Subject: Bench cell for particle-size tests

We integrate laboratory automation for plants that make battery anode powder. Their labs open, dose and measure every sample by hand, which is slow and dusty. We want a bench cell with three six-axis cobots that takes closed vials, prepares a suspension and feeds four laser analysers. We will build 20 cells a year.

Vials come from a bowl feeder at the left end, through three gated chutes that can be set to suit. They are 29 mm across, 31 mm at the cap and 68 mm high, with caps done up to 0.7 Nm. Cups taper from 35 to 48 mm, are 60 mm high and weigh 12 g; their washing line stands at the right end. Each analyser is 690 x 320 x 440 mm and 30 kg, and comes with a wet dispersion unit. One unit uses a 1.2 litre beaker, the others 800 ml. Beakers must be emptied and rinsed between samples.

Each cup gets 0.4 to 0.6 ml of powder and 40 to 50 ml of dispersant, then goes into an ultrasonic bath, where it must not float. We need places for at least 80 vials.

Everything, feeder and washing line included, must stand on 6.3 by 2.7 m, with the worktop no higher than 950 mm.

The arms are part of the job. Each carries 5 kg at an ISO 9409-1-50-4-M6 face, reaches at least 0.8 m from the shoulder, weighs at most 27 kg and is sealed to IP54. It must hold its load when power fails, and our technicians must be able to exchange a joint on site.

Operators work at the bench without a fence, so ISO/TS 15066 applies. From anywhere along either long edge an emergency stop must be within 2 m.

The labs have 230 V, air at 6 bar, water at 3 bar and dust extraction.

Parts and assembly should stay under 150,000 euro a cell, without analysers, feeder and washing line.

The designer's answer:

**Splitting the sample's path**

A sample passes through three kinds of work: dry and dusty (opening, dosing), wet but small (filling, bath), and wet with beakers. I lay these out from left to right, from the feeder to the analysers. One arm stores vials, one takes cups from the rack to the bath and on to a shuttle, and one pours cups into the beakers. Repeated straight moves, such as lifting a cap or taking a dose, go to bought linear slides. An arm could do them, but it would then be tied up for the whole opening cycle.

**One arm for four analysers**

The shuttle hands over cups at x = 1,625 mm along the bench, and the farthest beaker stands at 3,455 mm. That is 1,830 mm apart, and the stations lie on both sides. A single fixed arm with 886.5 mm of reach would have to work almost fully stretched at both ends, with its gripper pointing straight outward. Two fixed arms would do it, but the cost aim speaks against a fourth arm. So the third arm rides on a rail with 1,700 mm of travel between the two rows of stations.

The rail has an extruded bed with milled seats, two size 20 guides and a 25 x 25 ball screw. A 2.39 Nm servo gives 2π x 2.39 x 0.9 / 0.025 = 540 N, ample for about 40 kg of arm, load and carriage: with the screw's inertia, which counts as 35 kg more, they reach 350 mm/s in 75 x 0.35 / 540 = 0.05 s. At 350 mm/s the screw turns at 840 rpm. Its longest free length allows about 15.1 x 22 / 1,865² x 10⁷ = 955 rpm, so the rail should not run much faster.

**What the shoulder has to hold**

The worst case is an outstretched arm. With the wrist bent so that the tool face lies farthest out, the payload gives 5 x 9.81 x 0.92 = 45 Nm, and the links, from estimated masses, another 72 Nm: about 117 Nm at J2. A size 25 strain wave gear is rated at 133 Nm mean and 204 Nm peak. With the flexspline held, its ratio is 101, so at 70 % efficiency the motor needs 117 / (101 x 0.7) = 1.7 Nm; it gives 1.8. At J4 the load sits 139 mm from the axis. With the wrist's own mass that makes about 9 Nm against 14 for a size 14 gear.

A planetary gear would cost less, but 3 arcminutes of backlash is 0.8 mm at full reach. The wave gear also comes with a crossed roller bearing that carries the next link, and with a hollow centre for the wires.

Two joint sizes, three of each per arm, cover all six axes. Links of 408 and 376 mm and a wrist step of 102.5 mm give the reach.

**Holding when the power fails**

A friction brake strong enough to stop the rotor directly would lengthen every joint. Instead a spring pushes a pin between the three teeth of a star on the rotor shaft. The star sits between friction linings under a 175 N disc spring, so it slips rather than shocking the gear: 0.3 x 175 x 2 x 0.016 x 101 = 170 Nm at the joint, or 225 Nm at a friction of 0.4. That lies above the 117 Nm to be held and below the gear's momentary 370 Nm. The price is that a joint can sag up to 120 / 101 = 1.2° before a tooth meets the pin, about 18 mm at full reach.

**Shapes that suit sixty arms a year**

That is 180 housings of each size. Milling them from solid wastes most of the block, and a die-casting tool costs too much for so few. Investment casting in A356 gives the T-shape, the ribs and the thin walls; seats, faces and threads are then milled. The sixty elbows are sand cast round a core. Caps are moulded in PC-ABS, since they need thin walls and screw wells; at this volume their two moulds are a real cost.

The upper arm is an 85 mm aluminium tube with a 5 mm wall, bonded and dowelled to its flanges. At the 4.5 mm wall over the spigot, 204 Nm gives only 9 MPa, and about three times that at the dowel's hole, against some 97 MPa that 6061-T6 bears in fatigue. Flanges and rings are turned.

**Opening a vial without spinning it**

On the third belt a rubber-faced vee jaw presses the vial against the far guide with 100 N. Each vee face then carries 100 / (2 cos 30°) = 58 N. At a friction of 0.5 the two resist 2 x 58 x 0.5 x 14.5 mm = 0.84 Nm, above the 0.7 Nm of the cap. A rotary gripper with 1.5 Nm peak unscrews it. The vial runs on to a nest for dosing and comes back for its own cap.

**Half a millilitre of sticky powder**

Tipping the vial gives a dose that depends on how the powder flows, and a screw feeder is hard to clean between samples. I use a thief: a grooved rod that slides in a sleeve. The groove holds 0.49 ml between the radii of 2.5 and 4.95 mm, and the sleeve strikes it off. After each dose it passes through a well under suction.

A peristaltic pump then gives 13.5 turns x 3.3 ml = 45 ml. The cup weighs 57 g, and sunk 40 mm into the bath it displaces 49 ml, so it stays seated.

**Emptying a beaker**

Pumping out leaves particles on the wall. Each station therefore slides its beaker from under the dispersion head, lifts it and turns it over above a tray. Even with 1.4 kg held 50 mm off the axis, the tipper needs 0.7 Nm of its 2. The tray holds 1.9 litres, more than the large beaker. At 3 bar its nozzle gives about 2.1 l/min and the spray head 3; the drain is estimated at 9. Station screws are stainless, except the hardened pivot screws of the tilt cylinder.

**A bench that stays still under the arms**

The top is 25 mm phenolic laminate, which takes water; 10 mm of steel would weigh 790 kg. Laminate is a poor base for a robot, so the rail is bolted through it to a steel beam with fourteen M8, and the fixed arms are bolted to steel floor stands, the second by way of its plate. Conveyors and stations are built on 12 mm aluminium plates and go in as units. Plates, posts and brackets are laser cut, sawn or milled, with no tooling of their own at twenty cells.

**Four wires through six joints**

Power (48 V) and CAN run through the hollow shafts from one drive board to the next. Rubber grips on both sides of each joint keep the twist away from the terminals. Slides, belts and instruments plug into sockets in the worktop and its plates, and the rail arm is fed through an energy chain.

**Assembly and service**

Each joint is built as a module, and its cap goes on last, after the wiring. Screw heads enter keyholes, the module twists, and a thin spanner tightens it from the side. At the upper arm a collar slides back and bares the flange screws. Pins locate each foot, so an exchanged arm returns to its place.

The wires decide how the spares are made up. Of an arm's twelve bonded grips nine sit in their own joint, but three sit beyond it, in the foot, the forearm and the tool end, and the wires of J1 are soldered to the foot's socket. A bare J1, J3 or J6 could not be exchanged without cutting these loose. So J1 is supplied with its foot and socket, J3 with the elbow and the forearm tube, and J6 with the tool end, each wired and exchanged as one; J2, J4 and J5 come alone. The price is a dearer spare: elbow, tube and its two ends add 0.56 + 0.71 + 0.22 = 1.5 kg to J3.

**Check against the brief**

- Floor area: not met yet. What is drawn takes about 5.7 by 2.4 m, but the control cabinet is not yet designed. Still to be worked out is whether it fits under the bench, and whether the light curtains can stand within 150 mm of the bench's long edges. Worktop: met, 850 mm.
- Vial places: met, 4 x 16 + 25 = 89. The farthest lies 841 mm from the first arm's axis, near the end of its reach with the gripper pointing down, so that one is to be tested.
- Powder: met by volume, 0.49 ml; how well the groove fills is to be tested. Dispersant: met, 45 ml. Cup stays down in the bath: met with the water 40 mm up the cup, by 8 g, and by about 3 g with only 40 ml in it. Each further millimetre takes 1.5 g of that, so the level has to be set with all six cups in.
- Cap torque: 0.84 Nm on an assumed friction; to be tested.
- Beakers emptied and rinsed: provided; cleanliness to be tested. Their volume: missed as drawn, 1.14 and 0.77 litres to the brim for 1.2 and 0.8, so both must be taller.
- Washed cups: their way from the washing line back to the belt is still to be worked out.
- 5 kg: not yet shown. On estimated link masses, with the load's centre at the tool face, J2's motor has only about 8 % to spare when fully stretched; the links have to be weighed, and J2 given a stronger motor if they come out heavier. Tool face: met, four M6 on a 50 mm circle. Reach: met, 886.5 mm.
- Arm mass: about 24 kg estimated; to be weighed.
- IP54: gaskets and bands are there, but the lip seals only hold the gear's grease. The 0.3 mm turning gap at each cover ring needs a seal of its own, not in the model yet; then to be tested.
- Holding without power: met on calculated friction, 170 Nm against 117, once the pin has caught; slip torque and pin timing to be tested. The sag before that is to be put to the buyer.
- Joint exchange: provided. The couplings come apart with hand tools, and as J1, J3 and J6 are supplied with the parts that hold their far grips, no bonded or soldered wire is undone on site; an exchange is to be tested.
- Emergency stops: met, at most 1.7 m.
- ISO/TS 15066: not met by the rail, the slides or the arms; the arms are to be tested once their torque is limited. The joints have no torque sensors, and at peak the slides push with 500 N, the rail with 1,600 N and an outstretched arm with 204 / 0.92 = 222 N, against 140 N allowed on a trapped hand, so forces and speeds have to come down. Before release the cell needs light curtains along the bench's open edges, not yet modelled, that stop all drives, and the rail and the slides before a hand gets there; their distance has to be worked out from the stopping time, and each reach into the cell will pause it.
- Cost: not costed; prices have to be gathered before release. The rail in place of a fourth arm, two joint sizes, bought slides and untooled plates serve it.

Weak spots still open: the wires flex on radii of about 8 mm in the foot and 6.5 mm in the tool end, where 12 and 8 are advised, and they lie untied in the two arm tubes; the loops need more room or wire rated for these radii, and the tubes need clips. Only the controller keeps an arm off its own links and the bench, so its limits must be safety-rated or hard stops added. The second arm's centre lies 36 mm behind the nearest bolts of its stand, so its plate bends under load; by how much is to be worked out, and the plate thickened to suit. The large laser-cut plates need deburring by hand. The vial slide's eight screws rely on its maker holding the pitch of the holes to about 0.2 mm, which he has yet to confirm.

design.py (build123d, millimetres) builds the pieces and their assembly, and ends with product, the parts list, where each made piece names the folder of its shop programs. Its other words: bodies: what moves as one, the first standing still; joins: how the copies of a body hold; joints: a tree, each at 0 in the pose drawn; stops: copies that meet at the end of a range; loops: pins that close a linkage; couples: gears, screws, belts and cables; springs: their two ends; order: each copy with the way it comes from, and how far; show: about six seconds of the product at work; stands: false if it is held, hung or bolted down; mounted: what a wall, door or bench holds; yearly: how many are made in a year; spec: the ratings, loads, sizes and flows of such a product; drives: what moves each axis; tools: tool points with their payload; harnesses: wires and cables with their ends, holds and runs, cut to length; tolerances: datums, sizes and fits that matter, by piece. Part 1 of 6:

FILE: design.py
"""Laboratory cell for particle-size tests: three six-axis cobots, a rail, four beaker stations and a vial line on a bench."""

import math
from collections import defaultdict, namedtuple
from contextlib import contextmanager
from dataclasses import dataclass
from functools import cache

from build123d import *


# ---------------------------------------------------------------- standard sizes
PITCH = {2: 0.4, 2.5: 0.45, 3: 0.5, 4: 0.7, 5: 0.8, 6: 1, 8: 1.25, 10: 1.5, 16: 1.5, 24: 1.5}
CLEARANCE = {2: 2.4, 2.5: 2.9, 3: 3.4, 4: 4.5, 5: 5.5, 6: 6.6, 8: 9, 10: 11, 16: 17, 24: 25}
COARSE = {8: 10}  # ISO 273, coarse series
HEAD_D = {2: 3.8, 2.5: 4.5, 3: 5.5, 4: 7, 5: 8.5, 6: 10, 8: 13}
SOCKET_AF = {2: 1.5, 2.5: 2, 3: 2.5, 4: 3, 5: 4, 6: 5, 8: 6}
HEX_HEAD = {3: (5.5, 2), 4: (7, 2.8)}
SUNK_HEAD = 2.24  # ISO 10642: head diameter over thread diameter
LEAD_IN = 0.4  # chamfer on spigots and bores
SLIP = 0.03  # off the radius of a spigot
BOND = 0.05  # glue line
TIGHT = 0.02  # onto the radius of a pressed shaft
SNUG = 0.005  # off the radius of a bearing seat
RUNNING = 0.02  # off the radius of a ground journal
CENTRING = 0.01  # off the radius of a ground seat that is bonded

UP, DOWN = (0, 0, 1), (0, 0, -1)
STANDING = (Align.CENTER, Align.CENTER, Align.MIN)
HANGING = (Align.CENTER, Align.CENTER, Align.MAX)
FLIP = Rot(180, 0, 0)

# ---------------------------------------------------------------- sizes of the arm
SHOULDER_HEIGHT, SHOULDER_OFFSET = 122, 140.5
UPPER_ARM, ELBOW_OFFSET, FOREARM = 408, 121.5, 376
WRIST_STEP, TOOL_FACE = 102.5, 94
LEAN, FOLD = 17, -146  # J2 and J3 from upright; J4 stands the next axis plumb
JOINT_LIMIT, TURN_LIMIT = 175, 360  # within these, the controller keeps the links off each other and off the bench
GEAR_RATIO = 101  # 200 and 202 teeth, flexspline held
RIM_SLANT, CAP_DRAFT = 15, 2.5
BEAD_H, BEAD_W, RIB_T = 0.5, 2.5, 2.5  # the bead along a housing's rim, and the ribs in its port
POST_ANGLES = (60, 180, 300)
BRAKE_ANGLE, MOTOR_ANGLE, READER_ANGLE = 120, 218, 266
LOCATOR_ANGLE = 8
LOWER_POST, BOARD_T, POST_STUD, POST_THREAD = 18, 2, 8, 10
BRAKE_STROKE, STAR_T, SHIM_T, LINING_T = 2.5, 2, 0.8, 0.5
STAR_TEETH, TOOTH_W = 3, 3.5  # at full speed a gap takes 5.5 ms to pass and the pin 3.8 to drop in; in a wrist 3.7 and 3.3
PIN_Z, PIN_GAP, COIL_START = 3.5, 0.6, 5  # over the carrier, and from the star's tips
BAND_W, BUSH_L = 4, 6
READER_H, READER_GAP = 12.5, 0.5
TUBE_MOUTH, TUBE_START = 2.5, 3.5  # from the coupling face: the tube flange, and the lip in it on which the wire tube stands
GRIP_T = 3  # thickness of the rubber discs that grip the bus wires
GASKET_T, GASKET_GAP = 1.5, 1  # foam under a cap, squeezed by a third
CAP_FLAT, CAP_FLAT_SLOPE = 29, 25


@dataclass(frozen=True)
class JointSize:
    """A joint module. Its axis is z with the cap up and the output down; its port looks along +x."""

    name: str
    r: float  # barrel
    wall: float
    nose: float  # where the paint ends
    rim: float  # height of the slanted rim on the axis
    top: float  # of the cap
    port_r: float
    face: float  # port face from the axis
    out: float  # coupling face below the port's axis
    flange: float  # thickness of the slotted flange, and height of the port's lip
    ring_r: float
    screw: int
    count: int  # of coupling screws
    circle_r: float
    twist: float  # from the openings to the ends of the slots
    gear: int  # catalogue size of the strain wave gear
    gear_r: float
    gear_circle_r: float
    spline_r: float
    spline_circle_r: float
    cup_r: float
    gear_screws: int
    spline_screws: int
    gear_front: float
    gear_ring: float  # length of its outer ring
    gear_back: float
    stator_r: float
    rotor_r: float
    stack: tuple
    shaft_r: float
    end_r: float
    groove_r: float  # DIN 471
    clip_t: float
    spring_r: float  # of the brake's disc spring
    spring_t: float
    encoder_r: float  # bore of the output's encoder ring
    bearing: str
    bearing_r: float
    bearing_w: float
    tube_r: float
    tube_wall: float
    rear: float  # face that the carrier lies on
    deck: float  # top of the carrier
    post_r: float
    post_sunk: float  # into the carrier
    star_r: float
    pin_r: float  # of the brake
    plunger_r: float
    coil_w: float
    coil_l: float
    seal_w: float  # of the seal in the output ring
    torque: tuple  # the high-torque gear's limits for the mean over a cycle and for repeated peaks
    speed: float

    lip = property(lambda j: j.face + j.flange)
    seat_r = property(lambda j: j.gear_r + 1.5)
    seat_end = property(lambda j: j.nose - 5.5)
    shoulder = property(lambda j: j.gear_back + j.flange)
    room_r = property(lambda j: j.r - j.wall)
    throat_r = property(lambda j: j.stator_r - 1.5)
    flat = property(lambda j: j.end_r - 0.7)
    hub_r = property(lambda j: j.spline_r + 2)
    race_r = property(lambda j: j.bearing_r - SNUG)
    front_bearing = property(lambda j: j.gear_back + 5)
    rear_bearing = property(lambda j: j.deck - 2 - j.bearing_w)
    star = property(lambda j: j.deck + PIN_Z - STAR_T / 2)
    clutch = property(lambda j: j.star - LINING_T - SHIM_T)  # the shaft's shoulder under the brake
    spring = property(lambda j: j.star + STAR_T + LINING_T + SHIM_T)
    clip = property(lambda j: j.spring + 1.25 * j.spring_t)
    board = property(lambda j: j.deck + LOWER_POST)
    board_r = property(lambda j: j.post_r + 4)
    boss = property(lambda j: j.top - 5)
    lead_r = property(lambda j: j.stator_r - 6.5)
    track_r = property(lambda j: j.tube_r + 2)  # the shaft's nose, on which the inner seal runs
    seal_r = property(lambda j: j.track_r + 3)
    seal = property(lambda j: j.gear_front - 0.8 * o_ring_cord(j) - j.seal_w)
    bore = property(lambda j: j.tube_r - j.tube_wall)
    journal_r = property(lambda j: j.tube_r - RUNNING)
    encoder = property(lambda j: j.deck + READER_H + READER_GAP)  # the wire tube's shoulder under the output's encoder ring
    tube_end = property(lambda j: j.encoder + 3.3)
    tube_flange_r = property(lambda j: j.tube_r + 10)


LARGE = JointSize("Large", r=60.5, wall=4, nose=-59.5, rim=45.5, top=81, port_r=58, face=66, out=74.5, flange=5, ring_r=55.5,
                  screw=4, count=10, circle_r=50, twist=11, gear=25, gear_r=55, gear_circle_r=51, spline_r=42.5,
                  spline_circle_r=38.5, cup_r=32, gear_screws=12, spline_screws=16, gear_front=-62, gear_ring=18, gear_back=-25,
                  stator_r=42.5, rotor_r=27.5, stack=(-12, 11), shaft_r=12.5, bearing="6805", bearing_r=18.5, bearing_w=7,
                  end_r=11, groove_r=10.5, clip_t=1.2, spring_r=20, spring_t=0.6, encoder_r=7.5,
                  tube_r=8, tube_wall=1.5, rear=20, deck=28, post_r=50, post_sunk=5, star_r=24,
                  pin_r=2.5, plunger_r=4, coil_w=20, coil_l=22, seal_w=4, torque=(133, 204), speed=178)
WRIST = JointSize("Wrist", r=39, wall=3, nose=-44, rim=30.5, top=61, port_r=37.5, face=44, out=58.5, flange=4, ring_r=35.5,
                  screw=3, count=8, circle_r=31.5, twist=14, gear=14, gear_r=35, gear_circle_r=32, spline_r=25,
                  spline_circle_r=22, cup_r=18, gear_screws=8, spline_screws=8, gear_front=-48, gear_ring=16, gear_back=-22,
                  stator_r=26, rotor_r=14.5, stack=(-7, 5), shaft_r=8.5, bearing="6803", bearing_r=13, bearing_w=5,
                  end_r=7.5, groove_r=7.15, clip_t=1, spring_r=11, spring_t=0.3, encoder_r=4.7,
                  tube_r=5, tube_wall=1, rear=12, deck=18, post_r=30.5, post_sunk=4, star_r=14.5,
                  pin_r=2, plunger_r=3, coil_w=16, coil_l=14, seal_w=3, torque=(14, 36), speed=237)
BRAKE_PULL = {"Large": 4, "Wrist": 1.4}  # N at full stroke and 20 W, against springs of 2 and 0.8 N
# Radii of a grip and of its hole
GRIPS = {"Wire grip": (20 - BOND, 1.7), "Large wire grip": (LARGE.bore - BOND, 2.1), "Elbow wire grip": (LARGE.bore - BOND, 1.7),
         "Wrist wire grip": (WRIST.bore - BOND, 1.5)}

FOOT_R, FOOT_T, FOOT_CIRCLE_R = 86, 20, 73
FOOT_FACE = SHOULDER_HEIGHT - LARGE.out
SOCKET_Z, SOCKET_FLAT, BASE_SOCKET_L, SOCKET_HOLES = 28, 83, 28, (-9.9, 9.9)  # the square flange of an M23 socket
FOOT_BOSS_W, FOOT_BOSS_H, FOOT_WAY_R = 40, 42, 10  # it carries the socket at the flange's rim, where the plug's nut stands free all round
FOOT_GRIP_Y, FOOT_WAY_Y = 43, 48  # the grip that relieves the solder cups, and the floor of the bore round them
FOOT_CHAMFER, CHAMFER_ENDS = 1.5, (112, 428)  # round the flange, from one side of the boss to the other
UPPER_TUBE_R, FORE_TUBE_R, TUBE_WALL = 42.5, 37.5, 5
UPPER_TUBE_START = LARGE.lip + 3
UPPER_TUBE_L = UPPER_ARM - 2 * UPPER_TUBE_START
SPIGOT_L, COLLAR_L, COLLAR_SCREW_Z = 25, 26, 10.5
SEAT_WALL, TUBE_DOWEL_Z = 4.5, 12  # where the tubes are bored for their spigots, and pinned to them
ELBOW_FACE, ELBOW_RISE, ELBOW_WALL = ELBOW_OFFSET - LARGE.out, 66, 4.5
ELBOW_SECTIONS = 13
FORE_END_L = 11  # from the slotted face to the tube
FORE_TUBE_L = FOREARM - ELBOW_RISE - WRIST.face - 2 * FORE_END_L
TOOL_L, TOOL_RING_T, TOOL_LEDGE, TOOL_SOCKET_Z = TOOL_FACE - WRIST.out, 8, -21, -14
ISO_SPIGOT_R, ISO_RECESS_R, ISO_CIRCLE_R = 31.5, 15.75, 25  # ISO 9409-1-50-4-M6
ADAPTER_T, GRIPPER_L, GRIPPER_R, JAW_OFFSET, JAW_TRAVEL, FINGER_L = 45, 66, 23, 12, 6, 68
FINGERS = {"Vial finger": 36, "Cup finger": 54}  # open between the tips; each pair closes by 12
FINGER_ROOT = 8

# ---------------------------------------------------------------- sizes of the cell
BENCH_L, BENCH_W, BENCH_H, TOP_T, TOP_SEAM = 4200, 2400, 850, 25, 1890
CABINET_D, CABINET_H, SET_BACK, PLINTH_H, PANEL_T = 520, BENCH_H - TOP_T, 30, 85, 20
CABINET_ROW = [("Narrow cabinet", 455), ("Knee frame", 590), ("Wide cabinet", 705), ("Keyboard frame", 620), ("Computer bay", 360),
               ("Narrow cabinet", 455), ("Keyboard frame", 620), ("Computer bay", 360)]
ROW_L = sum(width for _, width in CABINET_ROW)
PLATE_T = 12
# Plates on the worktop: limits in x and y
BASE_PLATES = {"Vial line plate": ((177, 822), (375, 1768)), "Cup line plate": ((825, 1706), (1010, 1768)),
               "Bath plate": ((690, 1700), (1770, 2150))}
VIAL_ARM, CUP_ARM, CUP_RACK, BATH_AT = (1040, 634), (1539, 1870), (1224, 1590), (882, 1975)
RACK_L, RACK_W, RACK_T, RACK_PITCH = 250, 134, 6, 70
PUMP_W, PUMP_H, BARB_X, BARB_Y, BARB_Z = 60, 94, 42, 18, 82  # the dosing pump under the rack
NOZZLE_H, NOZZLE_TAIL = 32, 24
DOSE_TURNS = 13.5  # 45 ml of dispersant; the cup then weighs 57 g, and displaces 49 in the bath
STAND_L, STAND_W, STAND_T, CUP_STAND_Y = 236, 160, 15, 1768  # floor stands under the two fixed arms
# Emergency stops stand on all four sides of the cell, on the worktop and on the feeder's top: x, y and the turn of each box
STOP_BUTTONS = [(3026, 275, 0), (4150, 1480, 180), (3780, 2340, 90), (2600, 2340, 90), (950, 2340, 90)]
FEEDER_STOPS, FEEDER_RISE = [(-230, 50, 0), (-640, 1150, 0)], 100
STOP_BOX_W, STOP_BOX_H = 64, 56

RAIL_ORIGIN = (1968, 1200)
RAIL_L, RAIL_W, END_T, SADDLE_L, SADDLE_W, BUFFER_L = 2030, 220, 15, 270, 250, 30  # a buffer leaves room for a finger
RAIL_STROKE = RAIL_L - SADDLE_L - 2 * BUFFER_L
GUIDE_Y, GUIDE_Z, SCREW_Z, SCREW_LEAD, SADDLE_Z = 78, 75, 62, 25, 105
GUIDE_PITCH, SEAT_DEPTH = 60, 2
COVER_Z, COVER_T, DECK_Z, DECK_T, PEDESTAL_W, PEDESTAL_T = 126, 14, 148, 15, 210, 25
CHAIN_Y, CHAIN_R, CHAIN_L, BELL_L, MOTOR_FLANGE = -156, 60, 900, 75, 7
CHAIN_LINK = 40
BELL_R, KEY_ZS, KEY_ASIDE, KEY_ANGLE = 52, (24, 50), 13.5, 27  # the coupling's two clamping screws
COVER_WEB = 54  # the cover is screwed through two solid webs
SENSOR_X, SENSOR_Z = 42, 90  # a guide block covers it 10 before the buffer
CLAMP_H, CLAMP_BORE_Z, CHAIN_CABLE_D = 31, 9.5, 8

STATION_L, STATION_W = 600, 450
# Outer left corner of the plate, the way to the rail, and where the slides stand
STATIONS = [(1918, 376, 1, -130, 70), (3090, 380, 1, 120, 0), (1985, 2020, -1, 120, 0), (3150, 2030, -1, 120, 0)]
ANALYSERS = [(2830, 428, 0), (4022, 432, 0), (2910, 2010, 180), (4065, 2030, 180)]
CELL_PORTS, SEAM = ((35, 315), (-25, 180)), 1.2
CROSS_X, BEAKER_X, DISPERSER_Y, TIP_Y, RINSE_Y = 52, 305, 120, 290, 425
TIP_Z, TIP_L, COLLAR_H, SLIT = 120, 75, 28, 4
DRIP_W, DRIP_L, DRIP_H, DRIP_Y, DRAIN_Y = 160, 280, 50, 360, 380
BEAKERS = {"Beaker": (50, 110), "Large beaker": (56, 128)}
PIVOT, TILT, LEVER_EYE, CYLINDER_FOOT = (445, 160), 43, (-6, 270), (515, 50)
ARM_HALF, LEVER_T, EYE_W = 60, 6, 24

SLIDE_H, CARRIAGE_L, SLIDE_END, BRACKET_FACE, BRACKET_H = 50, 70, 15, 43, 140
CARRIAGE_T = SLIDE_H - 38 - BOND
Slide = namedtuple("Slide", "name stroke drive")
LONG_SLIDE, CROSS_SLIDE = Slide("Long slide", 600, "folded"), Slide("Cross slide", 380, "folded")
TRANSFER_SLIDE, CUP_SLIDE = Slide("Transfer slide", 470, "folded"), Slide("Cup lift", 150, "folded")
BEAKER_SLIDE, TOOL_SLIDE = Slide("Beaker lift", 200, "angled"), Slide("Tool lift", 150, "straight")
VIAL_SLIDE, SAMPLER_SLIDE, SAMPLER_LIFT = Slide("Vial slide", 1050, "folded"), Slide("Sampler slide", 700, "folded"), Slide("Sampler lift", 200, "straight")
MAST_W, MAST_T, MASTS = 65, 15, {"Mast": 560, "Tall mast": 580, "Short mast": 470}
ANGLE_LEG, ANGLE_T, SHELF_DROP = 90, 8, 45
CAPPER_W, CAPPER_D, CAPPER_L, CAPPER_FOOT, CHUCK_L = 52, 50, 150, 8, 16
TOOL_PLATE_T = 8
MAST_REACH, TOOL_REACH = BRACKET_FACE + MAST_T + SLIDE_H, TOOL_PLATE_T + CAPPER_FOOT + CAPPER_D / 2
CAPPER_SEATS = {"Picker plate": (-65, -28), "Opener plate": (0, 22)}  # middle of the rotary gripper, from that of its carriage
THIEF_REACH, THIEF_R, SLEEVE_L, THIEF_STROKE = 71, 5, 90, 15
WELL_X, WELL_TOP, WELL_L, PIPE_R, PIPE_TAIL = 758, 290, 140, 8, 80
BOX_X, BOX_H, LANE_X, SOCKET_H = -42, 70, 66, 12  # junction boxes and sockets
# A size of hose, with the fitting and the bulkhead union that take it, and their threads
Hose = namedtuple("Hose", "d bore fitting fitting_thread union union_thread")
AIR_HOSE, WATER_HOSE = Hose(3, 2, "Push in fitting", 6, "Bulkhead union", 10), Hose(6, 4, "Water fitting", 10, "Water union", 16)
FITTING_L = 23

BELT_L, BELT_W, BELT_T, ROLLER_R, ROLLER_Z = 485, 39, 1.5, 15, 201
PULLEY_R, PULLEY_AT = 25, (310, 115)
BED_W, SIDE_T, LEG_X, LEG_W, LEG_Z, FOOT_Y, GUIDE_X = 40, 5, 54, 50, 45, 98, 185
BELT_TOP = ROLLER_Z + ROLLER_R + BELT_T
BELT_X, BELT_YS, CUP_BELT = 161, (510, 805, 1555), (815, 1385)
GUIDE_L, GUIDE_H, GUIDE_T, GUIDE_BACK = 445, 40, 6, 14
VIAL_R, VIAL_GAP, CUP_GAP = 14.5, 16.5, 24.5  # the gaps: from the middle of a belt to its guides
VIAL_PLAY = VIAL_GAP - VIAL_R
OPENER_X, GATE_X, SAMPLER_X, SAMPLER_START, HOLDER_Y = 525, 549, 662, 560, 660
VIAL_PICK, CUP_PICK, STOP_BEYOND, CLAW_DROP = 634, 1294, 35, 62  # where the stops hold the work
CLAMP_Z, CLAMP_FACE, JAW_L, JAW_W, JAW_T, PAD_T, VEE = 238, 66, 36, 28, 15, 2, 30
POST_W, POSTS = 30, {"Low post": 153, "Shuttle post": 183, "Middle post": 205, "Stop post": 221, "Rack post": 245, "High post": 340}
POST_SCREWS = (-7, 7)  # two in each end, so that nothing turns on a post
VIAL_PITCH, TRAY_W, TRAY_T, TRAY_GAP, TRAYS_AT = 50, 250, 15, (260, 292), (1614, 537)
RIM_TRAY, RIM_TRAY_AT, NEST_R, NEST_LEAD = (350, 300, 35), (1103, 250), 15, 1.5
DUCT_W, DUCT_H, DUCT_AT = 245, 1335, (17, 1622)
CHUTE_Z, WINDOW_D = PLATE_T + BELT_TOP + 1, 102  # the floor of the feeder's chutes, and the way for one through the duct


# ---------------------------------------------------------------- features that many pieces share
Bore = namedtuple("Bore", "at kind size depth through sunk pitch")  # kind: clear, coarse, sink, tap or ream
HOLES = defaultdict(list)  # by piece; each screw of the layout enters its series of holes here


def corners(rows):
    """The outline of rows (r, z) or (r, z, chamfer)."""
    points = []
    for before, row, after in zip(rows[-1:] + rows[:-1], rows, rows[1:] + rows[:1]):
        if len(row) == 2:
            points.append(row)
            continue
        for other in (before, after):
            share = row[2] / math.dist(row[:2], other[:2])
            points.append((row[0] + (other[0] - row[0]) * share, row[1] + (other[1] - row[1]) * share))
    return points


def outline(points, plane=Plane.XY, radius=0):
    with BuildSketch(plane) as sketch:
        with BuildLine():
            Polyline(*points, close=True)
        make_face()
        if radius:
            fillet(sketch.vertices(), radius)
    return sketch.sketch


def turn(rows, mode=Mode.ADD):
    revolve(outline(corners(rows), Plane.XZ), Axis.Z, mode=mode)


def ring_rows(inner, outer, z0, z1):
    return [(inner, z0), (outer, z0), (outer, z1), (inner, z1)]


def block(x, y, z, mode=Mode.ADD, radius=0):
    """A block between three pairs of limits; one number stands for a centred width."""
    (x0, x1), (y0, y1), (z0, z1) = (sorted(v) if isinstance(v, tuple) else (-v / 2, v / 2) for v in (x, y, z))
    extrude(outline([(x0, y0), (x1, y0), (x1, y1), (x0, y1)], Plane.XY.offset(z0), radius), z1 - z0, dir=UP, mode=mode)


def rod(radius, start, way, length, mode=Mode.ADD):
    with Locations(Plane(start, z_dir=way)):
        Cylinder(radius, length, align=STANDING, mode=mode)


def side_view(points, y, mode=Mode.ADD, radius=0):
    """An outline in x and z, drawn out between two values of y."""
    extrude(outline(points, Plane.XZ.offset(-y[0]), radius), y[1] - y[0], dir=(0, 1, 0), mode=mode)


def hole_rows(hole):
    r = hole.size / 2
    if hole.kind == "tap" and not hole.through:
        core, end = r - hole.pitch / 2, -hole.depth - 1.6 * hole.pitch
        return [(0, 0), (r, 0), (r, -hole.depth), (core, -hole.depth), (core, end), (0, end)]
    if hole.kind in ("clear", "sink"):
        r = CLEARANCE[hole.size] / 2
    elif hole.kind == "coarse":
        r = COARSE[hole.size] / 2
    mouth = [(r, 0)]
    if hole.kind == "sink":
        head = SUNK_HEAD * hole.size / 2
        mouth = [(head, 0), (r, r - head)]
    elif hole.sunk:
        head = HEAD_D[hole.size] / 2 + 0.25
        mouth = [(head, 0), (head, -hole.sunk), (r, -hole.sunk)]
    tip = 0.6 * r if hole.kind == "clear" and not hole.through else 0
    return [(0, 0), *mouth, (r, -hole.depth), (0, -hole.depth - tip)]


@cache
def revolved(rows):
    with BuildPart() as part:
        turn(list(rows))
    return part.part


def drill(name):
    """Cuts the clearance holes, counterbores and threads of the screws that meet this piece."""
    if HOLES[name]:
        add([hole.at * revolved(tuple(hole_rows(hole))) for hole in HOLES[name]], mode=Mode.SUBTRACT)


def make_turned(rows, name=None):
    with BuildPart() as part:
        turn(rows)
        drill(name)
    return part.part


def make_ring(inner, outer, z0, z1):
    return make_turned(ring_rows(inner, outer, z0, z1))


def hexagon(across, z):
    with BuildSketch(Plane.XY.offset(z)) as sketch:
        RegularPolygon(across / 2, 6, major_radius=False)
    return sketch.sketch


def make_screw(standard, size, length):
    r = size / 2
    with BuildPart() as part:
        if standard == "ISO4017":
            Cylinder(r, length, align=HANGING)
            extrude(hexagon(HEX_HEAD[size][0], 0), HEX_HEAD[size][1])
        elif standard == "ISO4026":
            turn([(0, 0), (r, 0), (r, -length, 0.12 * size), (0, -length)])
            extrude(hexagon(r, 0), -r, mode=Mode.SUBTRACT)
        elif standard == "ISO10642":
            turn([(0, 0), (SUNK_HEAD * r, 0), (r, r - SUNK_HEAD * r), (r, -length), (0, -length)])
            extrude(hexagon(0.8 * SOCKET_AF[size], 0), -r, mode=Mode.SUBTRACT)
        else:
            turn([(0, size), (HEAD_D[size] / 2, size), (HEAD_D[size] / 2, 0), (r, 0), (r, -length), (0, -length)])
            extrude(hexagon(SOCKET_AF[size], size), -0.55 * size, mode=Mode.SUBTRACT)
    return part.part


def make_dowel(size, length):
    return make_turned([(0, 0), (size / 2, 0, LEAD_IN), (size / 2, length, LEAD_IN), (0, length)])


def make_diamond_pin(size, length):
    """Its head is relieved along x, toward the round pin, so that the foot goes on where its holes and the table's differ in pitch"""
    r, half, land, waist = size / 2, length / 2, size / 12, size / 3
    with BuildPart() as part:
        turn([(0, -half), (r + SNUG, -half, LEAD_IN), (r + SNUG, 0), (r - SLIP, 0), (r - SLIP, half, LEAD_IN), (0, half)])
        for side in (1, -1):
            relief = [(side * x, y) for x, y in ((land, r), (waist, 0), (land, -r), (size, -r), (size, r))]
            extrude(outline(relief), half, dir=UP, mode=Mode.SUBTRACT)
    return part.part


# ---------------------------------------------------------------- pieces of a joint module
def slant(height):
    """A plane parallel to the rim: it rises toward the port."""
    return Plane.XY.rotated((0, -RIM_SLANT, 0)).offset(height * math.cos(math.radians(RIM_SLANT)))


@cache
def housing_skin(j):
    with BuildPart() as tee:
        rod(j.r, (0, 0, j.nose - 20), UP, j.top - j.nose + 20)
        with Locations(Plane((0, 0, 0), DOWN, (-1, 0, 0))):
            Cylinder(j.port_r, j.lip, align=STANDING)
        fillet([e for e in tee.edges() if e.geom_type not in (GeomType.LINE, GeomType.CIRCLE)], 2.5)
    crease = slant(j.nose + 0.36 * j.r)  # below it the barrel steps in
    with BuildPart() as nose:
        turn([(0, j.seat_end), (j.seat_r, j.seat_end), (j.seat_r, j.nose), (j.r - 0.8, j.nose, 0.7), (j.r - 0.8, j.top), (0, j.top)])
        with Locations(Plane((0, 0, 0), DOWN, (1, 0, 0))):
            Cylinder(j.port_r, j.lip, align=STANDING)
        split(bisect_by=crease, keep=Keep.BOTTOM)
    with BuildPart() as bead:
        Cylinder(j.r + BEAD_H, j.top, align=STANDING)
        split(bisect_by=slant(j.rim).offset(-GASKET_GAP - BEAD_W), keep=Keep.TOP)
    with BuildPart() as part:
        add(tee.part, rotation=(0, 0, 180))
        add(bead.part)
        split(bisect_by=slant(j.rim).offset(-GASKET_GAP), keep=Keep.BOTTOM)
        split(bisect_by=crease, keep=Keep.TOP)
        add(nose.part)
    return part.part


def rear_pockets(j):
    """Pockets between the post bosses, round the stator's sleeve; the one at the port is the wire channel."""
    with BuildSketch(Plane.XY.offset(j.shoulder + 3 * j.screw + 2)) as sketch:
        Circle(j.room_r - 0.3)
        Circle(j.stator_r + j.wall, mode=Mode.SUBTRACT)
        with PolarLocations(j.post_r, 3, POST_ANGLES[0]):
            Rectangle(24, 9, mode=Mode.SUBTRACT)
        fillet(sketch.vertices(), 2)
    return sketch.sketch


def port_webs(j):
    """The cells between the port's spokes and its ring rib."""
    inner, outer = j.tube_r + 8.5, j.circle_r - 1.4 * j.screw
    with BuildSketch(Plane.YZ.offset(j.lip + 5).rotated((90, 0, 0))) as sketch:
        Circle(outer)
        Circle((inner + outer + RIB_T) / 2, mode=Mode.SUBTRACT)
        Circle((inner + outer - RIB_T) / 2)
        Circle(inner, mode=Mode.SUBTRACT)
        with PolarLocations(j.circle_r / 2, j.count, 180 / j.count):
            Rectangle(j.circle_r, RIB_T, mode=Mode.SUBTRACT)
        fillet(sketch.vertices(), 1.5)
    return sketch.sketch


@cache
def port_room(j):
    with BuildPart() as part:
        extrude(port_webs(j), j.lip + 5 - 0.72 * j.r, dir=(-1, 0, 0))
        Cylinder(j.r - 0.5, 4 * j.r, rotation=(0, 0, 180), mode=Mode.SUBTRACT)
        rod(j.tube_r + 6, (j.lip + 5, 0, 0), (-1, 0, 0), j.lip + 4.5 - j.stator_r - j.wall)
    return part.part


def housing_bore_rows(j, stock=0):
    return [(0, j.seat_end - 5), (j.gear_r - stock, j.seat_end - 5), (j.gear_r - stock, j.shoulder - stock),
            (j.stator_r - stock, j.shoulder - stock, LEAD_IN), (j.stator_r - stock, j.stack[1] - stock),
            (j.throat_r - stock, j.stack[1] - stock), (j.throat_r - stock, j.rear + stock), (0, j.rear + stock)]


def make_housing(j):
    with BuildPart() as part:
        add(housing_skin(j))
        turn(housing_bore_rows(j), Mode.SUBTRACT)
        rod(j.room_r, (0, 0, j.rear), UP, j.top, Mode.SUBTRACT)
        extrude(rear_pockets(j), j.top, mode=Mode.SUBTRACT)
        rod(j.ring_r, (j.face, 0, 0), (1, 0, 0), j.flange, Mode.SUBTRACT)
        add(port_room(j), mode=Mode.SUBTRACT)
        for mouth, radius in ((Plane((j.lip, 0, 0), z_dir=(-1, 0, 0)), j.ring_r), (Plane.XY.offset(j.seat_end), j.gear_r)):
            with Locations(mouth):
                Cone(radius + LEAD_IN, radius - LEAD_IN, 2 * LEAD_IN, align=STANDING, mode=Mode.SUBTRACT)
        drill(f"{j.name} housing")
    return part.part


def cap_rows(j, wall):
    low = j.rim - j.r / 2
    radius = lambda z: j.r + 0.2 - wall - (z - j.rim) * math.tan(math.radians(CAP_DRAFT))
    return [(0, low), (radius(low), low), (radius(j.top - wall), j.top - wall), (0, j.top - wall)]


def cap_wells(j, width, z):
    with BuildSketch(Plane.XY.offset(z)) as sketch:
        with PolarLocations(j.post_r + 8, 3, POST_ANGLES[0]):
            SlotCenterToCenter(16, width)
    return sketch.sketch


def cap_flats(j, wall):
    """A wrist cap's crown falls away to both sides of the port."""
    for side in (1, -1) * (j is WRIST):
        up, out = polar(1, CAP_FLAT_SLOPE)
        split(bisect_by=Plane((0, side * CAP_FLAT, j.top), z_dir=(0, side * out, up)).offset(-wall), keep=Keep.BOTTOM)


@cache
def cap_skin(j):
    """Outside of the cap: a rounded crown, a bead along the rim and three screw wells."""
    with BuildPart() as bead:
        turn(cap_rows(j, -0.7))
        split(bisect_by=slant(j.rim + 5), keep=Keep.BOTTOM)
    with BuildPart() as part:
        turn(cap_rows(j, 0))
        fillet(part.edges().sort_by(Axis.Z)[-1], j.flange + 1)
        cap_flats(j, 0)
        add(bead.part)
        if j is WRIST:
            extrude(cap_wells(j, 6.5, j.boss + 2), 5, mode=Mode.SUBTRACT)
        else:
            with Locations((0, 0, j.boss + 2)), PolarLocations(j.post_r, 3, POST_ANGLES[0]):
                Cylinder(3.25, 5, align=STANDING, mode=Mode.SUBTRACT)
    return part.part


@cache
def cap_room(j):
    with BuildPart() as part:
        turn(cap_rows(j, 2))
        fillet(part.edges().sort_by(Axis.Z)[-1], j.flange - 1.5)
        cap_flats(j, 2)
        extrude(cap_wells(j, 10.5, j.boss), 5, mode=Mode.SUBTRACT)
    return part.part


def make_cap(j):
    with BuildPart() as part:
        add(cap_skin(j))
        add(cap_room(j), mode=Mode.SUBTRACT)
        split(bisect_by=slant(j.rim), keep=Keep.TOP)
        drill(f"{j.name} cap")
    return part.part


def make_cap_gasket(j):
    with BuildPart() as part:
        with BuildSketch():
            for radius, mode in ((j.r + 0.5, Mode.ADD), (j.room_r, Mode.SUBTRACT)):
                Ellipse(radius / math.cos(math.radians(RIM_SLANT)), radius, mode=mode)
        extrude(amount=GASKET_T)
    return part.part


def keyholes(j):
    """Twist lock: an opening for each screw head, and a curved slot back to the screw's place."""
    with BuildSketch() as one:
        with BuildLine():
            arc = CenterArc((0, 0), j.circle_r, -j.twist, j.twist)
        SlotArc(arc, CLEARANCE[j.screw])
        with Locations((j.circle_r + 5, 0)):
            SlotCenterToCenter(10, 2 * j.screw + 1)
    with BuildSketch() as sketch:
        with PolarLocations(0, j.count, 180 / j.count + j.twist):
            add(one.sketch)
    return sketch.sketch


def o_ring_cord(j):
    return 1 if j is WRIST else 1.5


def output_ring_rows(j):
    height, cord = j.gear_front + j.out, o_ring_cord(j)
    gland = j.cup_r + 2 * cord
    return [(j.tube_flange_r, 0, LEAD_IN), (j.ring_r - SLIP, 0, LEAD_IN), (j.ring_r - SLIP, j.flange), (j.hub_r, j.flange),
            (j.hub_r, height + 2), (j.spline_r, height + 2, LEAD_IN), (j.spline_r, height), (gland, height),
            (gland, height - 0.8 * cord), (j.seal_r, height - 0.8 * cord, LEAD_IN), (j.seal_r, j.seal + j.out),
            (j.track_r + 0.5, j.seal + j.out), (j.track_r + 0.5, 4.5), (j.tube_flange_r, 4.5)]


def make_slotted(rows, j, name):
    with BuildPart() as part:
        turn(rows)
        extrude(keyholes(j), j.flange, mode=Mode.SUBTRACT)
        drill(name)
    return part.part


def tube_flange_rows(j):
    r, bore, end = j.tube_flange_r - SLIP, j.bore, j.seal + j.out - 0.3
    return [(bore, TUBE_MOUTH, 0.2), (r, TUBE_MOUTH), (r, 4.5, LEAD_IN), (j.track_r, 4.5), (j.track_r, end), (j.tube_r, end, LEAD_IN),
            (j.tube_r, TUBE_START), (bore, TUBE_START)]


def wire_tube_rows(j, stock=0):
    """The journal runs in the rotor's bush; the seat at its end centres the encoder ring, and its shoulder sets the gap to the read head.
    stock: for grinding both in one holding."""
    bore, r, seat = j.bore, j.journal_r + stock, j.encoder_r - CENTRING + stock
    shoulder, end = j.out + j.encoder, j.out + j.tube_end
    return [(bore, TUBE_START, 0.2), (r, TUBE_START), (r, shoulder), (seat, shoulder), (seat, end, 0.3 + stock), (bore, end, 0.2)]


def make_wire_guard(j):
    """It lines a mouth of the wire tube that turns round the wires."""
    bore = j.bore
    with BuildPart() as part:
        turn([(bore - 0.5, -4), (bore - SLIP, -4), (bore - SLIP, 0), (j.encoder_r - BOND, 0), (j.encoder_r - BOND, 1), (bore - 0.5, 1)])
        fillet(part.edges().group_by(Axis.Z)[-1].filter_by(GeomType.CIRCLE).sort_by(SortBy.RADIUS)[0], 0.9)
    return part.part


def front_flange_rows(j):
    seal_r, hub_r, end = j.shaft_r + 3.5, j.bearing_r + 2.5, j.front_bearing + j.bearing_w
    return [(seal_r, j.gear_back, LEAD_IN), (j.gear_r - SLIP, j.gear_back), (j.gear_r - SLIP, j.shoulder, LEAD_IN), (hub_r, j.shoulder),
            (hub_r, end), (j.race_r, end, LEAD_IN), (j.race_r, j.front_bearing), (seal_r - 0.8, j.front_bearing),
            (seal_r - 0.8, j.gear_back + 4), (seal_r, j.gear_back + 4)]


def carrier_rows(j):
    """The rear bearing takes the wave generator's thrust one way, against a shim; the front one takes it the other way."""
    start, end, seat = j.rear - 2, j.deck - 1.2, j.bearing_r + SNUG
    return [(seat, start, LEAD_IN), (j.throat_r - SLIP, start, LEAD_IN), (j.throat_r - SLIP, j.rear), (j.room_r - 1, j.rear),
            (j.room_r - 1, j.deck, LEAD_IN), (j.bearing_r - 2.7, j.deck), (j.bearing_r - 2.7, end), (seat, end)]


def carrier_windows(j):
    """Ways for the four bus wires and for the motor's leads."""
    with BuildSketch(Plane.XY.offset(j.deck)) as sketch:
        with Locations((j.stator_r + 12, 0)):
            RectangleRounded(20, 20, 4)
        with PolarLocations(j.lead_r, 1, MOTOR_ANGLE):
            Circle(4)
    return sketch.sketch


LEAD_BUSH_ROWS = [(3.25, -8), (4 - BOND, -8), (4 - BOND, 0), (4.75, 0), (4.75, 1), (3.25, 1, 0.5)]


def solenoid_pocket(j):
    """Its flanks take the brake pin's side load."""
    start, half = j.star_r + COIL_START - BOND, j.coil_w / 2 + BOND
    return outline(oblong(start, j.room_r + 3, -half, half), Plane.XY.offset(j.deck).rotated((0, 0, BRAKE_ANGLE)), 2.6)


def make_carrier(j):
    with BuildPart() as part:
        turn(carrier_rows(j))
        extrude(solenoid_pocket(j), j.coil_w / 2 - PIN_Z + 0.1, dir=DOWN, mode=Mode.SUBTRACT)
        extrude(carrier_windows(j), j.rear - 2 - j.deck, mode=Mode.SUBTRACT)
        drill(f"{j.name} carrier")
    return part.part


def rotor_shaft_rows(j, stock=0):
    """stock: for grinding, on the seals' tracks and the seats of the wave generator, the bearings and the bush."""
    start, end, bore, shoulder = j.gear_front + 3, j.deck + 10, j.tube_r + 0.5, j.front_bearing + j.bearing_w
    tip, seat, middle, bush = j.end_r + TIGHT + stock, j.shaft_r + SNUG + stock, j.shaft_r + 1 - SLIP, j.tube_r + 1 - stock
    groove = [(j.end_r, j.clip), (j.groove_r, j.clip), (j.groove_r, j.clip + j.clip_t + 0.1), (j.end_r, j.clip + j.clip_t + 0.1)]
    nose = [(bore, j.seal + 0.5), (j.track_r + stock, j.seal + 0.5, LEAD_IN + stock), (j.track_r + stock, start)]
    return [*nose, (tip, start + 0.5), (tip, start + 7), (seat, start + 7, LEAD_IN + stock), (seat, shoulder),
            (middle, shoulder, 0.3), (middle, j.rear_bearing, 0.3), (seat, j.rear_bearing), (seat, j.clutch, 0.3 + stock),
            (j.end_r, j.clutch), *groove, (j.end_r, end, LEAD_IN), (bush, end, 0.3 + stock), (bush, end - BUSH_L), (bore, end - BUSH_L)]


def make_rotor_shaft(j):
    with BuildPart() as part:
        turn(rotor_shaft_rows(j))
        block((j.flat, j.shaft_r), 20, (j.clutch, j.deck + 10), Mode.SUBTRACT)  # drives the two brake shims
    return part.part


def make_brake_star(j):
    """Lined on both faces and squeezed between two keyed shims, it slips when the pin stops it at speed. With the linings' dry friction
    of 0.3 to 0.4 a large joint slips at 170 to 225 Nm and a wrist at 27 to 36; their gears bear 370 and 70 Nm for a moment."""
    with BuildPart() as part:
        with BuildSketch() as sketch:
            Circle(j.star_r - 3.5)
            with PolarLocations(j.star_r - 2.5, STAR_TEETH, BRAKE_ANGLE + 180 / STAR_TEETH):
                Rectangle(4.6, TOOTH_W)
            fillet(sketch.vertices().sort_by_distance((0, 0, 0))[:2 * STAR_TEETH], 1)
            fillet(sketch.vertices().sort_by_distance((0, 0, 0))[-2 * STAR_TEETH:], 0.2)
            Circle(j.end_r + 0.1, mode=Mode.SUBTRACT)
        extrude(amount=STAR_T)
    return part.part


def make_brake_shim(j):
    with BuildSketch() as bore:
        Circle(j.end_r + 0.1)
        split(bisect_by=Plane.YZ.offset(j.flat + 0.1), keep=Keep.BOTTOM)
    with BuildPart() as part:
        with BuildSketch():
            Circle(j.spring_r)
            add(bore.sketch, mode=Mode.SUBTRACT)
        extrude(amount=SHIM_T)
    return part.part


def disc_spring_rows(j):
    """As fitted, nearly flat."""
    bore = j.end_r + j.spring_t / 4
    return [(bore, j.clip - j.spring_t), (j.spring_r - 1, j.spring), (j.spring_r, j.spring), (j.spring_r, j.spring + j.spring_t),
            (bore + 1, j.clip), (bore, j.clip)]


def make_circlip(j):
    with BuildPart() as part:
        with BuildSketch(Plane.XY.offset(j.clip)):
            Circle(j.groove_r + 2.3 * j.clip_t)
            with Locations((-j.groove_r - 1.6, 0)), GridLocations(0, 5, 1, 2):
                Circle(2)
                Circle(0.85, mode=Mode.SUBTRACT)
            Circle(j.groove_r, mode=Mode.SUBTRACT)
            with Locations((-j.groove_r, 0)):
                Rectangle(10, 1.5, mode=Mode.SUBTRACT)
        extrude(amount=j.clip_t)
    return part.part


def make_gear_case(j):
    """Outer ring of the crossed roller bearing, with the hat-shaped flexspline."""
    front, bore = j.gear_back - j.gear_ring, j.spline_r + 0.1
    return make_turned([(j.cup_r - 0.6, j.gear_front + 2), (j.cup_r, j.gear_front + 2), (j.cup_r, j.gear_back - 2), (bore, j.gear_back - 2),
                        (bore, front + 10), (bore + 3, front + 7), (bore, front + 4), (bore, front), (j.gear_r - SLIP, front),
                        (j.gear_r - SLIP, j.gear_back), (j.cup_r - 0.6, j.gear_back)], f"{j.name} flexspline")


def make_gear_output(j):
    """Circular spline, in one with the inner ring of the crossed roller bearing."""
    front, r = j.gear_back - j.gear_ring, j.spline_r - SLIP
    return make_turned([(j.cup_r + 0.1, j.gear_front), (r, j.gear_front), (r, front + 4), (r + 3, front + 7), (r, front + 10),
                        (r, j.gear_back - 2.5), (j.cup_r + 0.1, j.gear_back - 2.5)], f"{j.name} circular spline")


def make_race(radius, parting, width):
    """One ring of a ball bearing."""
    return make_turned([(radius, 0), (parting, 0), (parting, 0.35 * width), (parting + 0.3, 0.35 * width), (parting + 0.3, 0.65 * width),
                        (parting, 0.65 * width), (parting, width), (radius, width)])


def make_stator(j):
    (z0, z1), bore, coil = j.stack, j.rotor_r + 0.5, j.stator_r - 2.5
    return make_turned([(bore + 1, z0 - j.flange), (coil, z0 - j.flange, 1), (coil, z0), (j.stator_r - SLIP, z0), (j.stator_r - SLIP, z1),
                        (coil, z1), (coil, z1 + j.flange, 1), (bore + 1, z1 + j.flange), (bore, z1), (bore, z0)])


def make_o_ring(j):
    with BuildPart() as part:
        Torus(j.cup_r + 1.5 * o_ring_cord(j) - 0.5, o_ring_cord(j) / 2)
    return part.part


def plunger_end(j):
    return COIL_START + j.coil_l - 3


def make_solenoid(j):
    """It lies in the carrier's pocket; x runs outward from the star's tips. Its nose guides the pin right up to the star."""
    half = j.coil_w / 2
    with BuildPart() as part:
        block((COIL_START, COIL_START + j.coil_l), j.coil_w, (PIN_Z - half, PIN_Z + half), radius=2.6)
        block((PIN_GAP, COIL_START), j.coil_w - 6, (0, 2 * PIN_Z))
        block((9, 15), j.coil_w + 11, (0, 1.5))
        rod(j.pin_r + SLIP, (0, 0, PIN_Z), (1, 0, 0), COIL_START, Mode.SUBTRACT)
        rod(j.plunger_r + 0.1, (COIL_START, 0, PIN_Z), (1, 0, 0), plunger_end(j) - COIL_START, Mode.SUBTRACT)
        drill(f"{j.name} brake solenoid")
    return part.part


def make_brake_pin(j):
    """The spring lies in the plunger's bore."""
    start, end = COIL_START + BRAKE_STROKE, plunger_end(j)
    return make_turned([(0, PIN_GAP), (j.pin_r, PIN_GAP, 0.2), (j.pin_r, start), (j.plunger_r, start), (j.plunger_r, end), (1.4, end),
                        (1.4, end - 6), (0, end - 6)])


def make_read_head():
    """Its tongue lies between the rotor's ring and the output's."""
    with BuildPart() as part:
        block((2, 9), 10, (0, 12.5))
        block((2, 9), 21, (0, 1.5))
        block((-4, 2), 10, (10.5, 12.5))
        drill("Encoder read head")
    return part.part


def make_post(length):
    with BuildPart() as part:
        extrude(hexagon(5, 0), length)
        Cylinder(1.5, POST_STUD, align=HANGING)
        rod(1.5, (0, 0, length), DOWN, POST_THREAD, Mode.SUBTRACT)
    return part.part


def drive_board_outline(j):
    """Round, with a notch for the bus wires and one for each of the three leads."""
    with BuildSketch() as sketch:
        Circle(j.board_r)
        for angle, radius in ((0, 7.5), (BRAKE_ANGLE, 3.5), (MOTOR_ANGLE, 4.5), (READER_ANGLE, 3.5)):
            with PolarLocations(j.board_r, 1, angle):
                Circle(radius + 2 * (j is LARGE), mode=Mode.SUBTRACT)
        Circle(j.bore, mode=Mode.SUBTRACT)
    return sketch.sketch


def make_drive_board(j):
    with BuildPart() as part:
        extrude(drive_board_outline(j), BOARD_T)
        with PolarLocations(j.post_r, 3, POST_ANGLES[0]):
            Hole(1.6)
    return part.part


# ---------------------------------------------------------------- foot, links and tool end
def lip_rows(j, z):
    """The lip round a port face, which centres the slotted flange."""
    return [(j.port_r, z + j.flange), (j.ring_r, z + j.flange, LEAD_IN), (j.ring_r, z)]


def foot_rows(height):
    """height: of the flange."""
    return [(50, 0, 1), (FOOT_R, 0, 0.5), (FOOT_R, height), (LARGE.port_r, height), *lip_rows(LARGE, FOOT_FACE),
            (43, FOOT_FACE), (43, FOOT_T), (50, FOOT_T - 7)]


def foot_plan():
    """The hub with its boss; it stands flush with the cover ring."""
    with BuildSketch(Plane.XY.offset(FOOT_T)) as sketch:
        Circle(LARGE.port_r + 0.5)
        Rectangle(FOOT_BOSS_W, SOCKET_FLAT, align=(Align.CENTER, Align.MIN))
        fillet([v for v in sketch.vertices() if 1 < v.Y < LARGE.port_r], 7.5)
    return sketch.sketch

def make_foot():
    start, end = CHAMFER_ENDS
    edge = [(FOOT_R - FOOT_CHAMFER, FOOT_T), (FOOT_R + 1, FOOT_T - FOOT_CHAMFER - 1), (FOOT_R + 1, FOOT_T)]
    with BuildPart() as part:
        extrude(foot_plan(), FOOT_BOSS_H - FOOT_T)
        Hole(LARGE.circle_r)
        turn(foot_rows(FOOT_T))
        revolve(Rot(0, 0, start) * outline(edge, Plane.XZ), Axis.Z, end - start, mode=Mode.SUBTRACT)
        with Locations(*((*polar(FOOT_R + 1, angle), FOOT_T) for angle in CHAMFER_ENDS)):
            Cone(0, FOOT_CHAMFER + 1, FOOT_CHAMFER + 1, align=HANGING, mode=Mode.SUBTRACT)
        block(2 * FOOT_R, (SOCKET_FLAT, FOOT_R + 1), (0, FOOT_T), Mode.SUBTRACT)
        for radius, y in ((LARGE.bore, 0), (FOOT_WAY_R, FOOT_WAY_Y)):
            rod(radius, (0, y, SOCKET_Z), (0, 1, 0), FOOT_R, Mode.SUBTRACT)
        drill("Foot")
    return part.part


def make_base_socket():
    with BuildPart() as part:
        block(25, 25, (0, 4), radius=3)
        turn([(0, -12), (9.8, -12), (9.8, 4), (11.5, 4), (11.5, BASE_SOCKET_L, 1), (9, BASE_SOCKET_L),
              (9, 14), (7.5, 14), (7.5, BASE_SOCKET_L), (0, BASE_SOCKET_L)])
        drill("Base socket")
    return part.part


def spigot_rows(tube_r, z):
    bore = tube_r - SEAT_WALL - BOND
    return [(bore, z), (bore, z + SPIGOT_L, 1), (bore - 3, z + SPIGOT_L)]


UPPER_FLANGE_ROWS = [(UPPER_TUBE_R - SEAT_WALL - BOND - 3, 0, 1), (LARGE.ring_r - SLIP, 0, LEAD_IN), (LARGE.ring_r - SLIP, 8, LEAD_IN),
                     *spigot_rows(UPPER_TUBE_R, 8)]
# With its two set screws eased, a collar slides along the tube and bares the flange's screws
COLLAR_ROWS = [(LARGE.ring_r + 0.1, 0, LEAD_IN), (58.5, 0), (58.5, 13), (49, COLLAR_L - 2), (46, COLLAR_L),
               (UPPER_TUBE_R + 0.2, COLLAR_L, LEAD_IN), (UPPER_TUBE_R + 0.2, 6.5), (LARGE.ring_r + 0.1, 6.5)]
FORE_END_ROWS = [(20, 0, 1), (WRIST.ring_r - SLIP, 0, LEAD_IN), (WRIST.ring_r - SLIP, WRIST.flange), (WRIST.hub_r, WRIST.flange),
                 (WRIST.hub_r, 7.5), (36, 7.5), (36, FORE_END_L), *spigot_rows(FORE_TUBE_R, FORE_END_L),
                 (FORE_TUBE_R - SEAT_WALL - BOND - 3, FORE_END_L + 2), (20, FORE_END_L + 2)]


def make_wire_grip(name):
    """A slit rubber disc round the four bus wires. One sits in the middle of each drive board, and one beyond its joint:
    the twist stays in the wires between the two, and none reaches a terminal."""
    radius, hole_r = GRIPS[name]
    with BuildPart() as part:
        Cylinder(radius, GRIP_T, align=STANDING)
        Hole(hole_r)
        block(0.5, (0, radius + 1), (0, GRIP_T), Mode.SUBTRACT)
    return part.part


def elbow_loft(wall):
    """Circles between the tight inner curve and the outer one, which is an arc that runs out straight into the forearm."""
    sweep_r = ELBOW_FACE + WRIST.port_r
    arc, straight = sweep_r * math.pi / 2, ELBOW_RISE + LARGE.port_r - sweep_r
    sections = []
    for k in range(ELBOW_SECTIONS):
        share = k / (ELBOW_SECTIONS - 1)
        run, inner = share * (arc + straight), share * math.pi / 2
        outer = min(run, arc) / sweep_r
        xo, zo = ELBOW_FACE - sweep_r * math.sin(outer), sweep_r * (1 - math.cos(outer)) - LARGE.port_r + max(run - arc, 0)
        xi = ELBOW_FACE - (ELBOW_FACE - WRIST.port_r) * math.sin(inner)
        zi = ELBOW_RISE - (ELBOW_RISE - LARGE.port_r) * math.cos(inner)
        across = Vector(xi - xo, 0, zi - zo)
        with BuildSketch(Plane(((xi + xo) / 2, 0, (zi + zo) / 2), across, (-across.Z, 0, across.X))) as section:
            with BuildLine():
                for start in (45, 135, 225, 315):
                    CenterArc((0, 0), across.length / 2 - wall, start, 90)
            make_face()
        sections.append(section.sketch)
    with BuildPart() as part:
        loft(sections)
    return part.part


@cache
def elbow_skin(stock=0):
    with BuildPart() as part:
        add(elbow_loft(0))
        large, small = part.faces().filter_by(GeomType.PLANE).sort_by(Axis.Z)
        extrude(large, LARGE.flange + stock)
        extrude(small, WRIST.flange + stock)
    return part.part


@cache
def elbow_room(reach=10):
    """The cored passage; it narrows at both ends, where the coupling screws are tapped."""
    with BuildPart() as part:
        add(elbow_loft(ELBOW_WALL))
        block((-60, ELBOW_FACE - 14), 140, (-70, ELBOW_RISE - 12), Mode.INTERSECT)
        rod(38, (ELBOW_FACE - 20, 0, 0), (1, 0, 0), 20 + reach)
        rod(24, (0, 0, ELBOW_RISE - 20), UP, 20 + reach)
    return part.part


def make_elbow():
    with BuildPart() as part:
        add(elbow_skin())
        add(elbow_room(), mode=Mode.SUBTRACT)
        rod(LARGE.ring_r, (ELBOW_FACE, 0, 0), (1, 0, 0), LARGE.flange, Mode.SUBTRACT)
        rod(WRIST.ring_r, (0, 0, ELBOW_RISE), UP, WRIST.flange, Mode.SUBTRACT)
        drill("Elbow")
    return part.part


TOOL_RING_ROWS = [(24, -TOOL_RING_T - 1.5), (27 - SLIP, -TOOL_RING_T - 1.5, LEAD_IN), (27 - SLIP, -TOOL_RING_T),
                  (WRIST.port_r, -TOOL_RING_T, LEAD_IN), *lip_rows(WRIST, 0), (24, 0)]
TOOL_FLANGE_ROWS = [(0, 6 - TOOL_L), (ISO_RECESS_R, 6 - TOOL_L), (ISO_RECESS_R, -TOOL_L, LEAD_IN), (ISO_SPIGOT_R, -TOOL_L, LEAD_IN),
                    (ISO_SPIGOT_R, 7 - TOOL_L), (WRIST.port_r, 7 - TOOL_L, 1.5), (WRIST.port_r, -TOOL_RING_T, LEAD_IN),
                    (27, -TOOL_RING_T, LEAD_IN), (27, TOOL_LEDGE), (18.5, TOOL_LEDGE), (18.5, TOOL_LEDGE - 4), (0, TOOL_LEDGE - 4)]
TOOL_BOARD_R, TOOL_BOARD_SCREW_R = 26, 22
TOOL_GRIP_AT = (22.2, -5)  # r and z of the wire grip, which stands on edge in a notch of the tool ring


def grip_notch():
    with BuildSketch() as sketch, PolarLocations(24, 1, -180 / WRIST.count):
        SlotOverall(8, GRIP_T + 2 * BOND)
    return sketch.sketch


def make_tool_ring():
    with BuildPart() as part:
        turn(TOOL_RING_ROWS)
        extrude(grip_notch(), -2 * TOOL_RING_T, mode=Mode.SUBTRACT)
        drill("Tool ring")
    return part.part


def make_tool_flange():
    with BuildPart() as part:
        turn(TOOL_FLANGE_ROWS)
        rod(4, (0, 25, TOOL_SOCKET_Z), (0, 1, 0), 15, Mode.SUBTRACT)  # M8 x 1 for the socket
        drill("Tool flange")
    return part.part


def make_tool_board():
    with BuildPart() as part:
        Cylinder(TOOL_BOARD_R, 1.6, align=STANDING)
        with PolarLocations(TOOL_BOARD_SCREW_R, 2):
            Hole(1.1)
    return part.part


TOOL_SOCKET_ROWS = [(0, -10), (4, -10), (4, 0), (6, 0), (6, 9.5, 0.5), (3, 9.5), (3, 3), (0, 3)]
ADAPTER_ROWS = [(8, -4), (ISO_RECESS_R - SLIP, -4, LEAD_IN), (ISO_RECESS_R - SLIP, 0), (32.5, 0, LEAD_IN), (32.5, ADAPTER_T, LEAD_IN),
                (8, ADAPTER_T, LEAD_IN)]


def make_gripper():
    with BuildPart() as part:
        turn([(0, 0), (32.5, 0), (32.5, 4), (GRIPPER_R, 4), (GRIPPER_R, GRIPPER_L, 2), (0, GRIPPER_L)])
        block(2 * JAW_OFFSET + 10, 10.2, (GRIPPER_L - 3, GRIPPER_L), Mode.SUBTRACT)
        block(2 * JAW_OFFSET + 10, 16.2, (GRIPPER_L - 7.1, GRIPPER_L - 2.9), Mode.SUBTRACT)
        drill("Gripper")
    return part.part


def make_gripper_jaw():
    with BuildPart() as part:
        block(10, 16, (-7, -3))
        block(10, 10, (-3, 16))
        drill("Gripper jaw")
    return part.part


def make_finger(name):
    """Cranked out from the jaw; it tapers from a thick root to a straight tip with a lead-in."""
    tip, root = FINGERS[name] / 2 - JAW_OFFSET, 5 + FINGER_ROOT
    inside = [(5, 1), (5, 19), (tip + 4, 29), (tip + 4, 39), (tip, 48), (tip, FINGER_L - 4), (tip + 2, FINGER_L)]
    outside = [(tip + 4, FINGER_L), (tip + 4, 50), (tip + 9, 40), (tip + 10, 24), (root, 16), (root, 1)]
    with BuildPart() as part:
        extrude(outline(inside + outside), 10, dir=UP)
        drill(name)
    return part.part


def tube_rows(radius, length):
    seat, bore, depth = radius - SEAT_WALL, radius - TUBE_WALL, SPIGOT_L + 1
    return [(seat, 0, 0.5), (radius, 0), (radius, length), (seat, length, 0.5), (seat, length - depth), (bore, length - depth),
            (bore, depth), (seat, depth)]


def band_rows(j):
    return ring_rows(j.seat_r - 0.1, j.port_r + 0.3, j.nose - BAND_W, j.nose)


FORE_BAND_ROWS = ring_rows(35.9, FORE_TUBE_R, WRIST.flange, FORE_END_L)
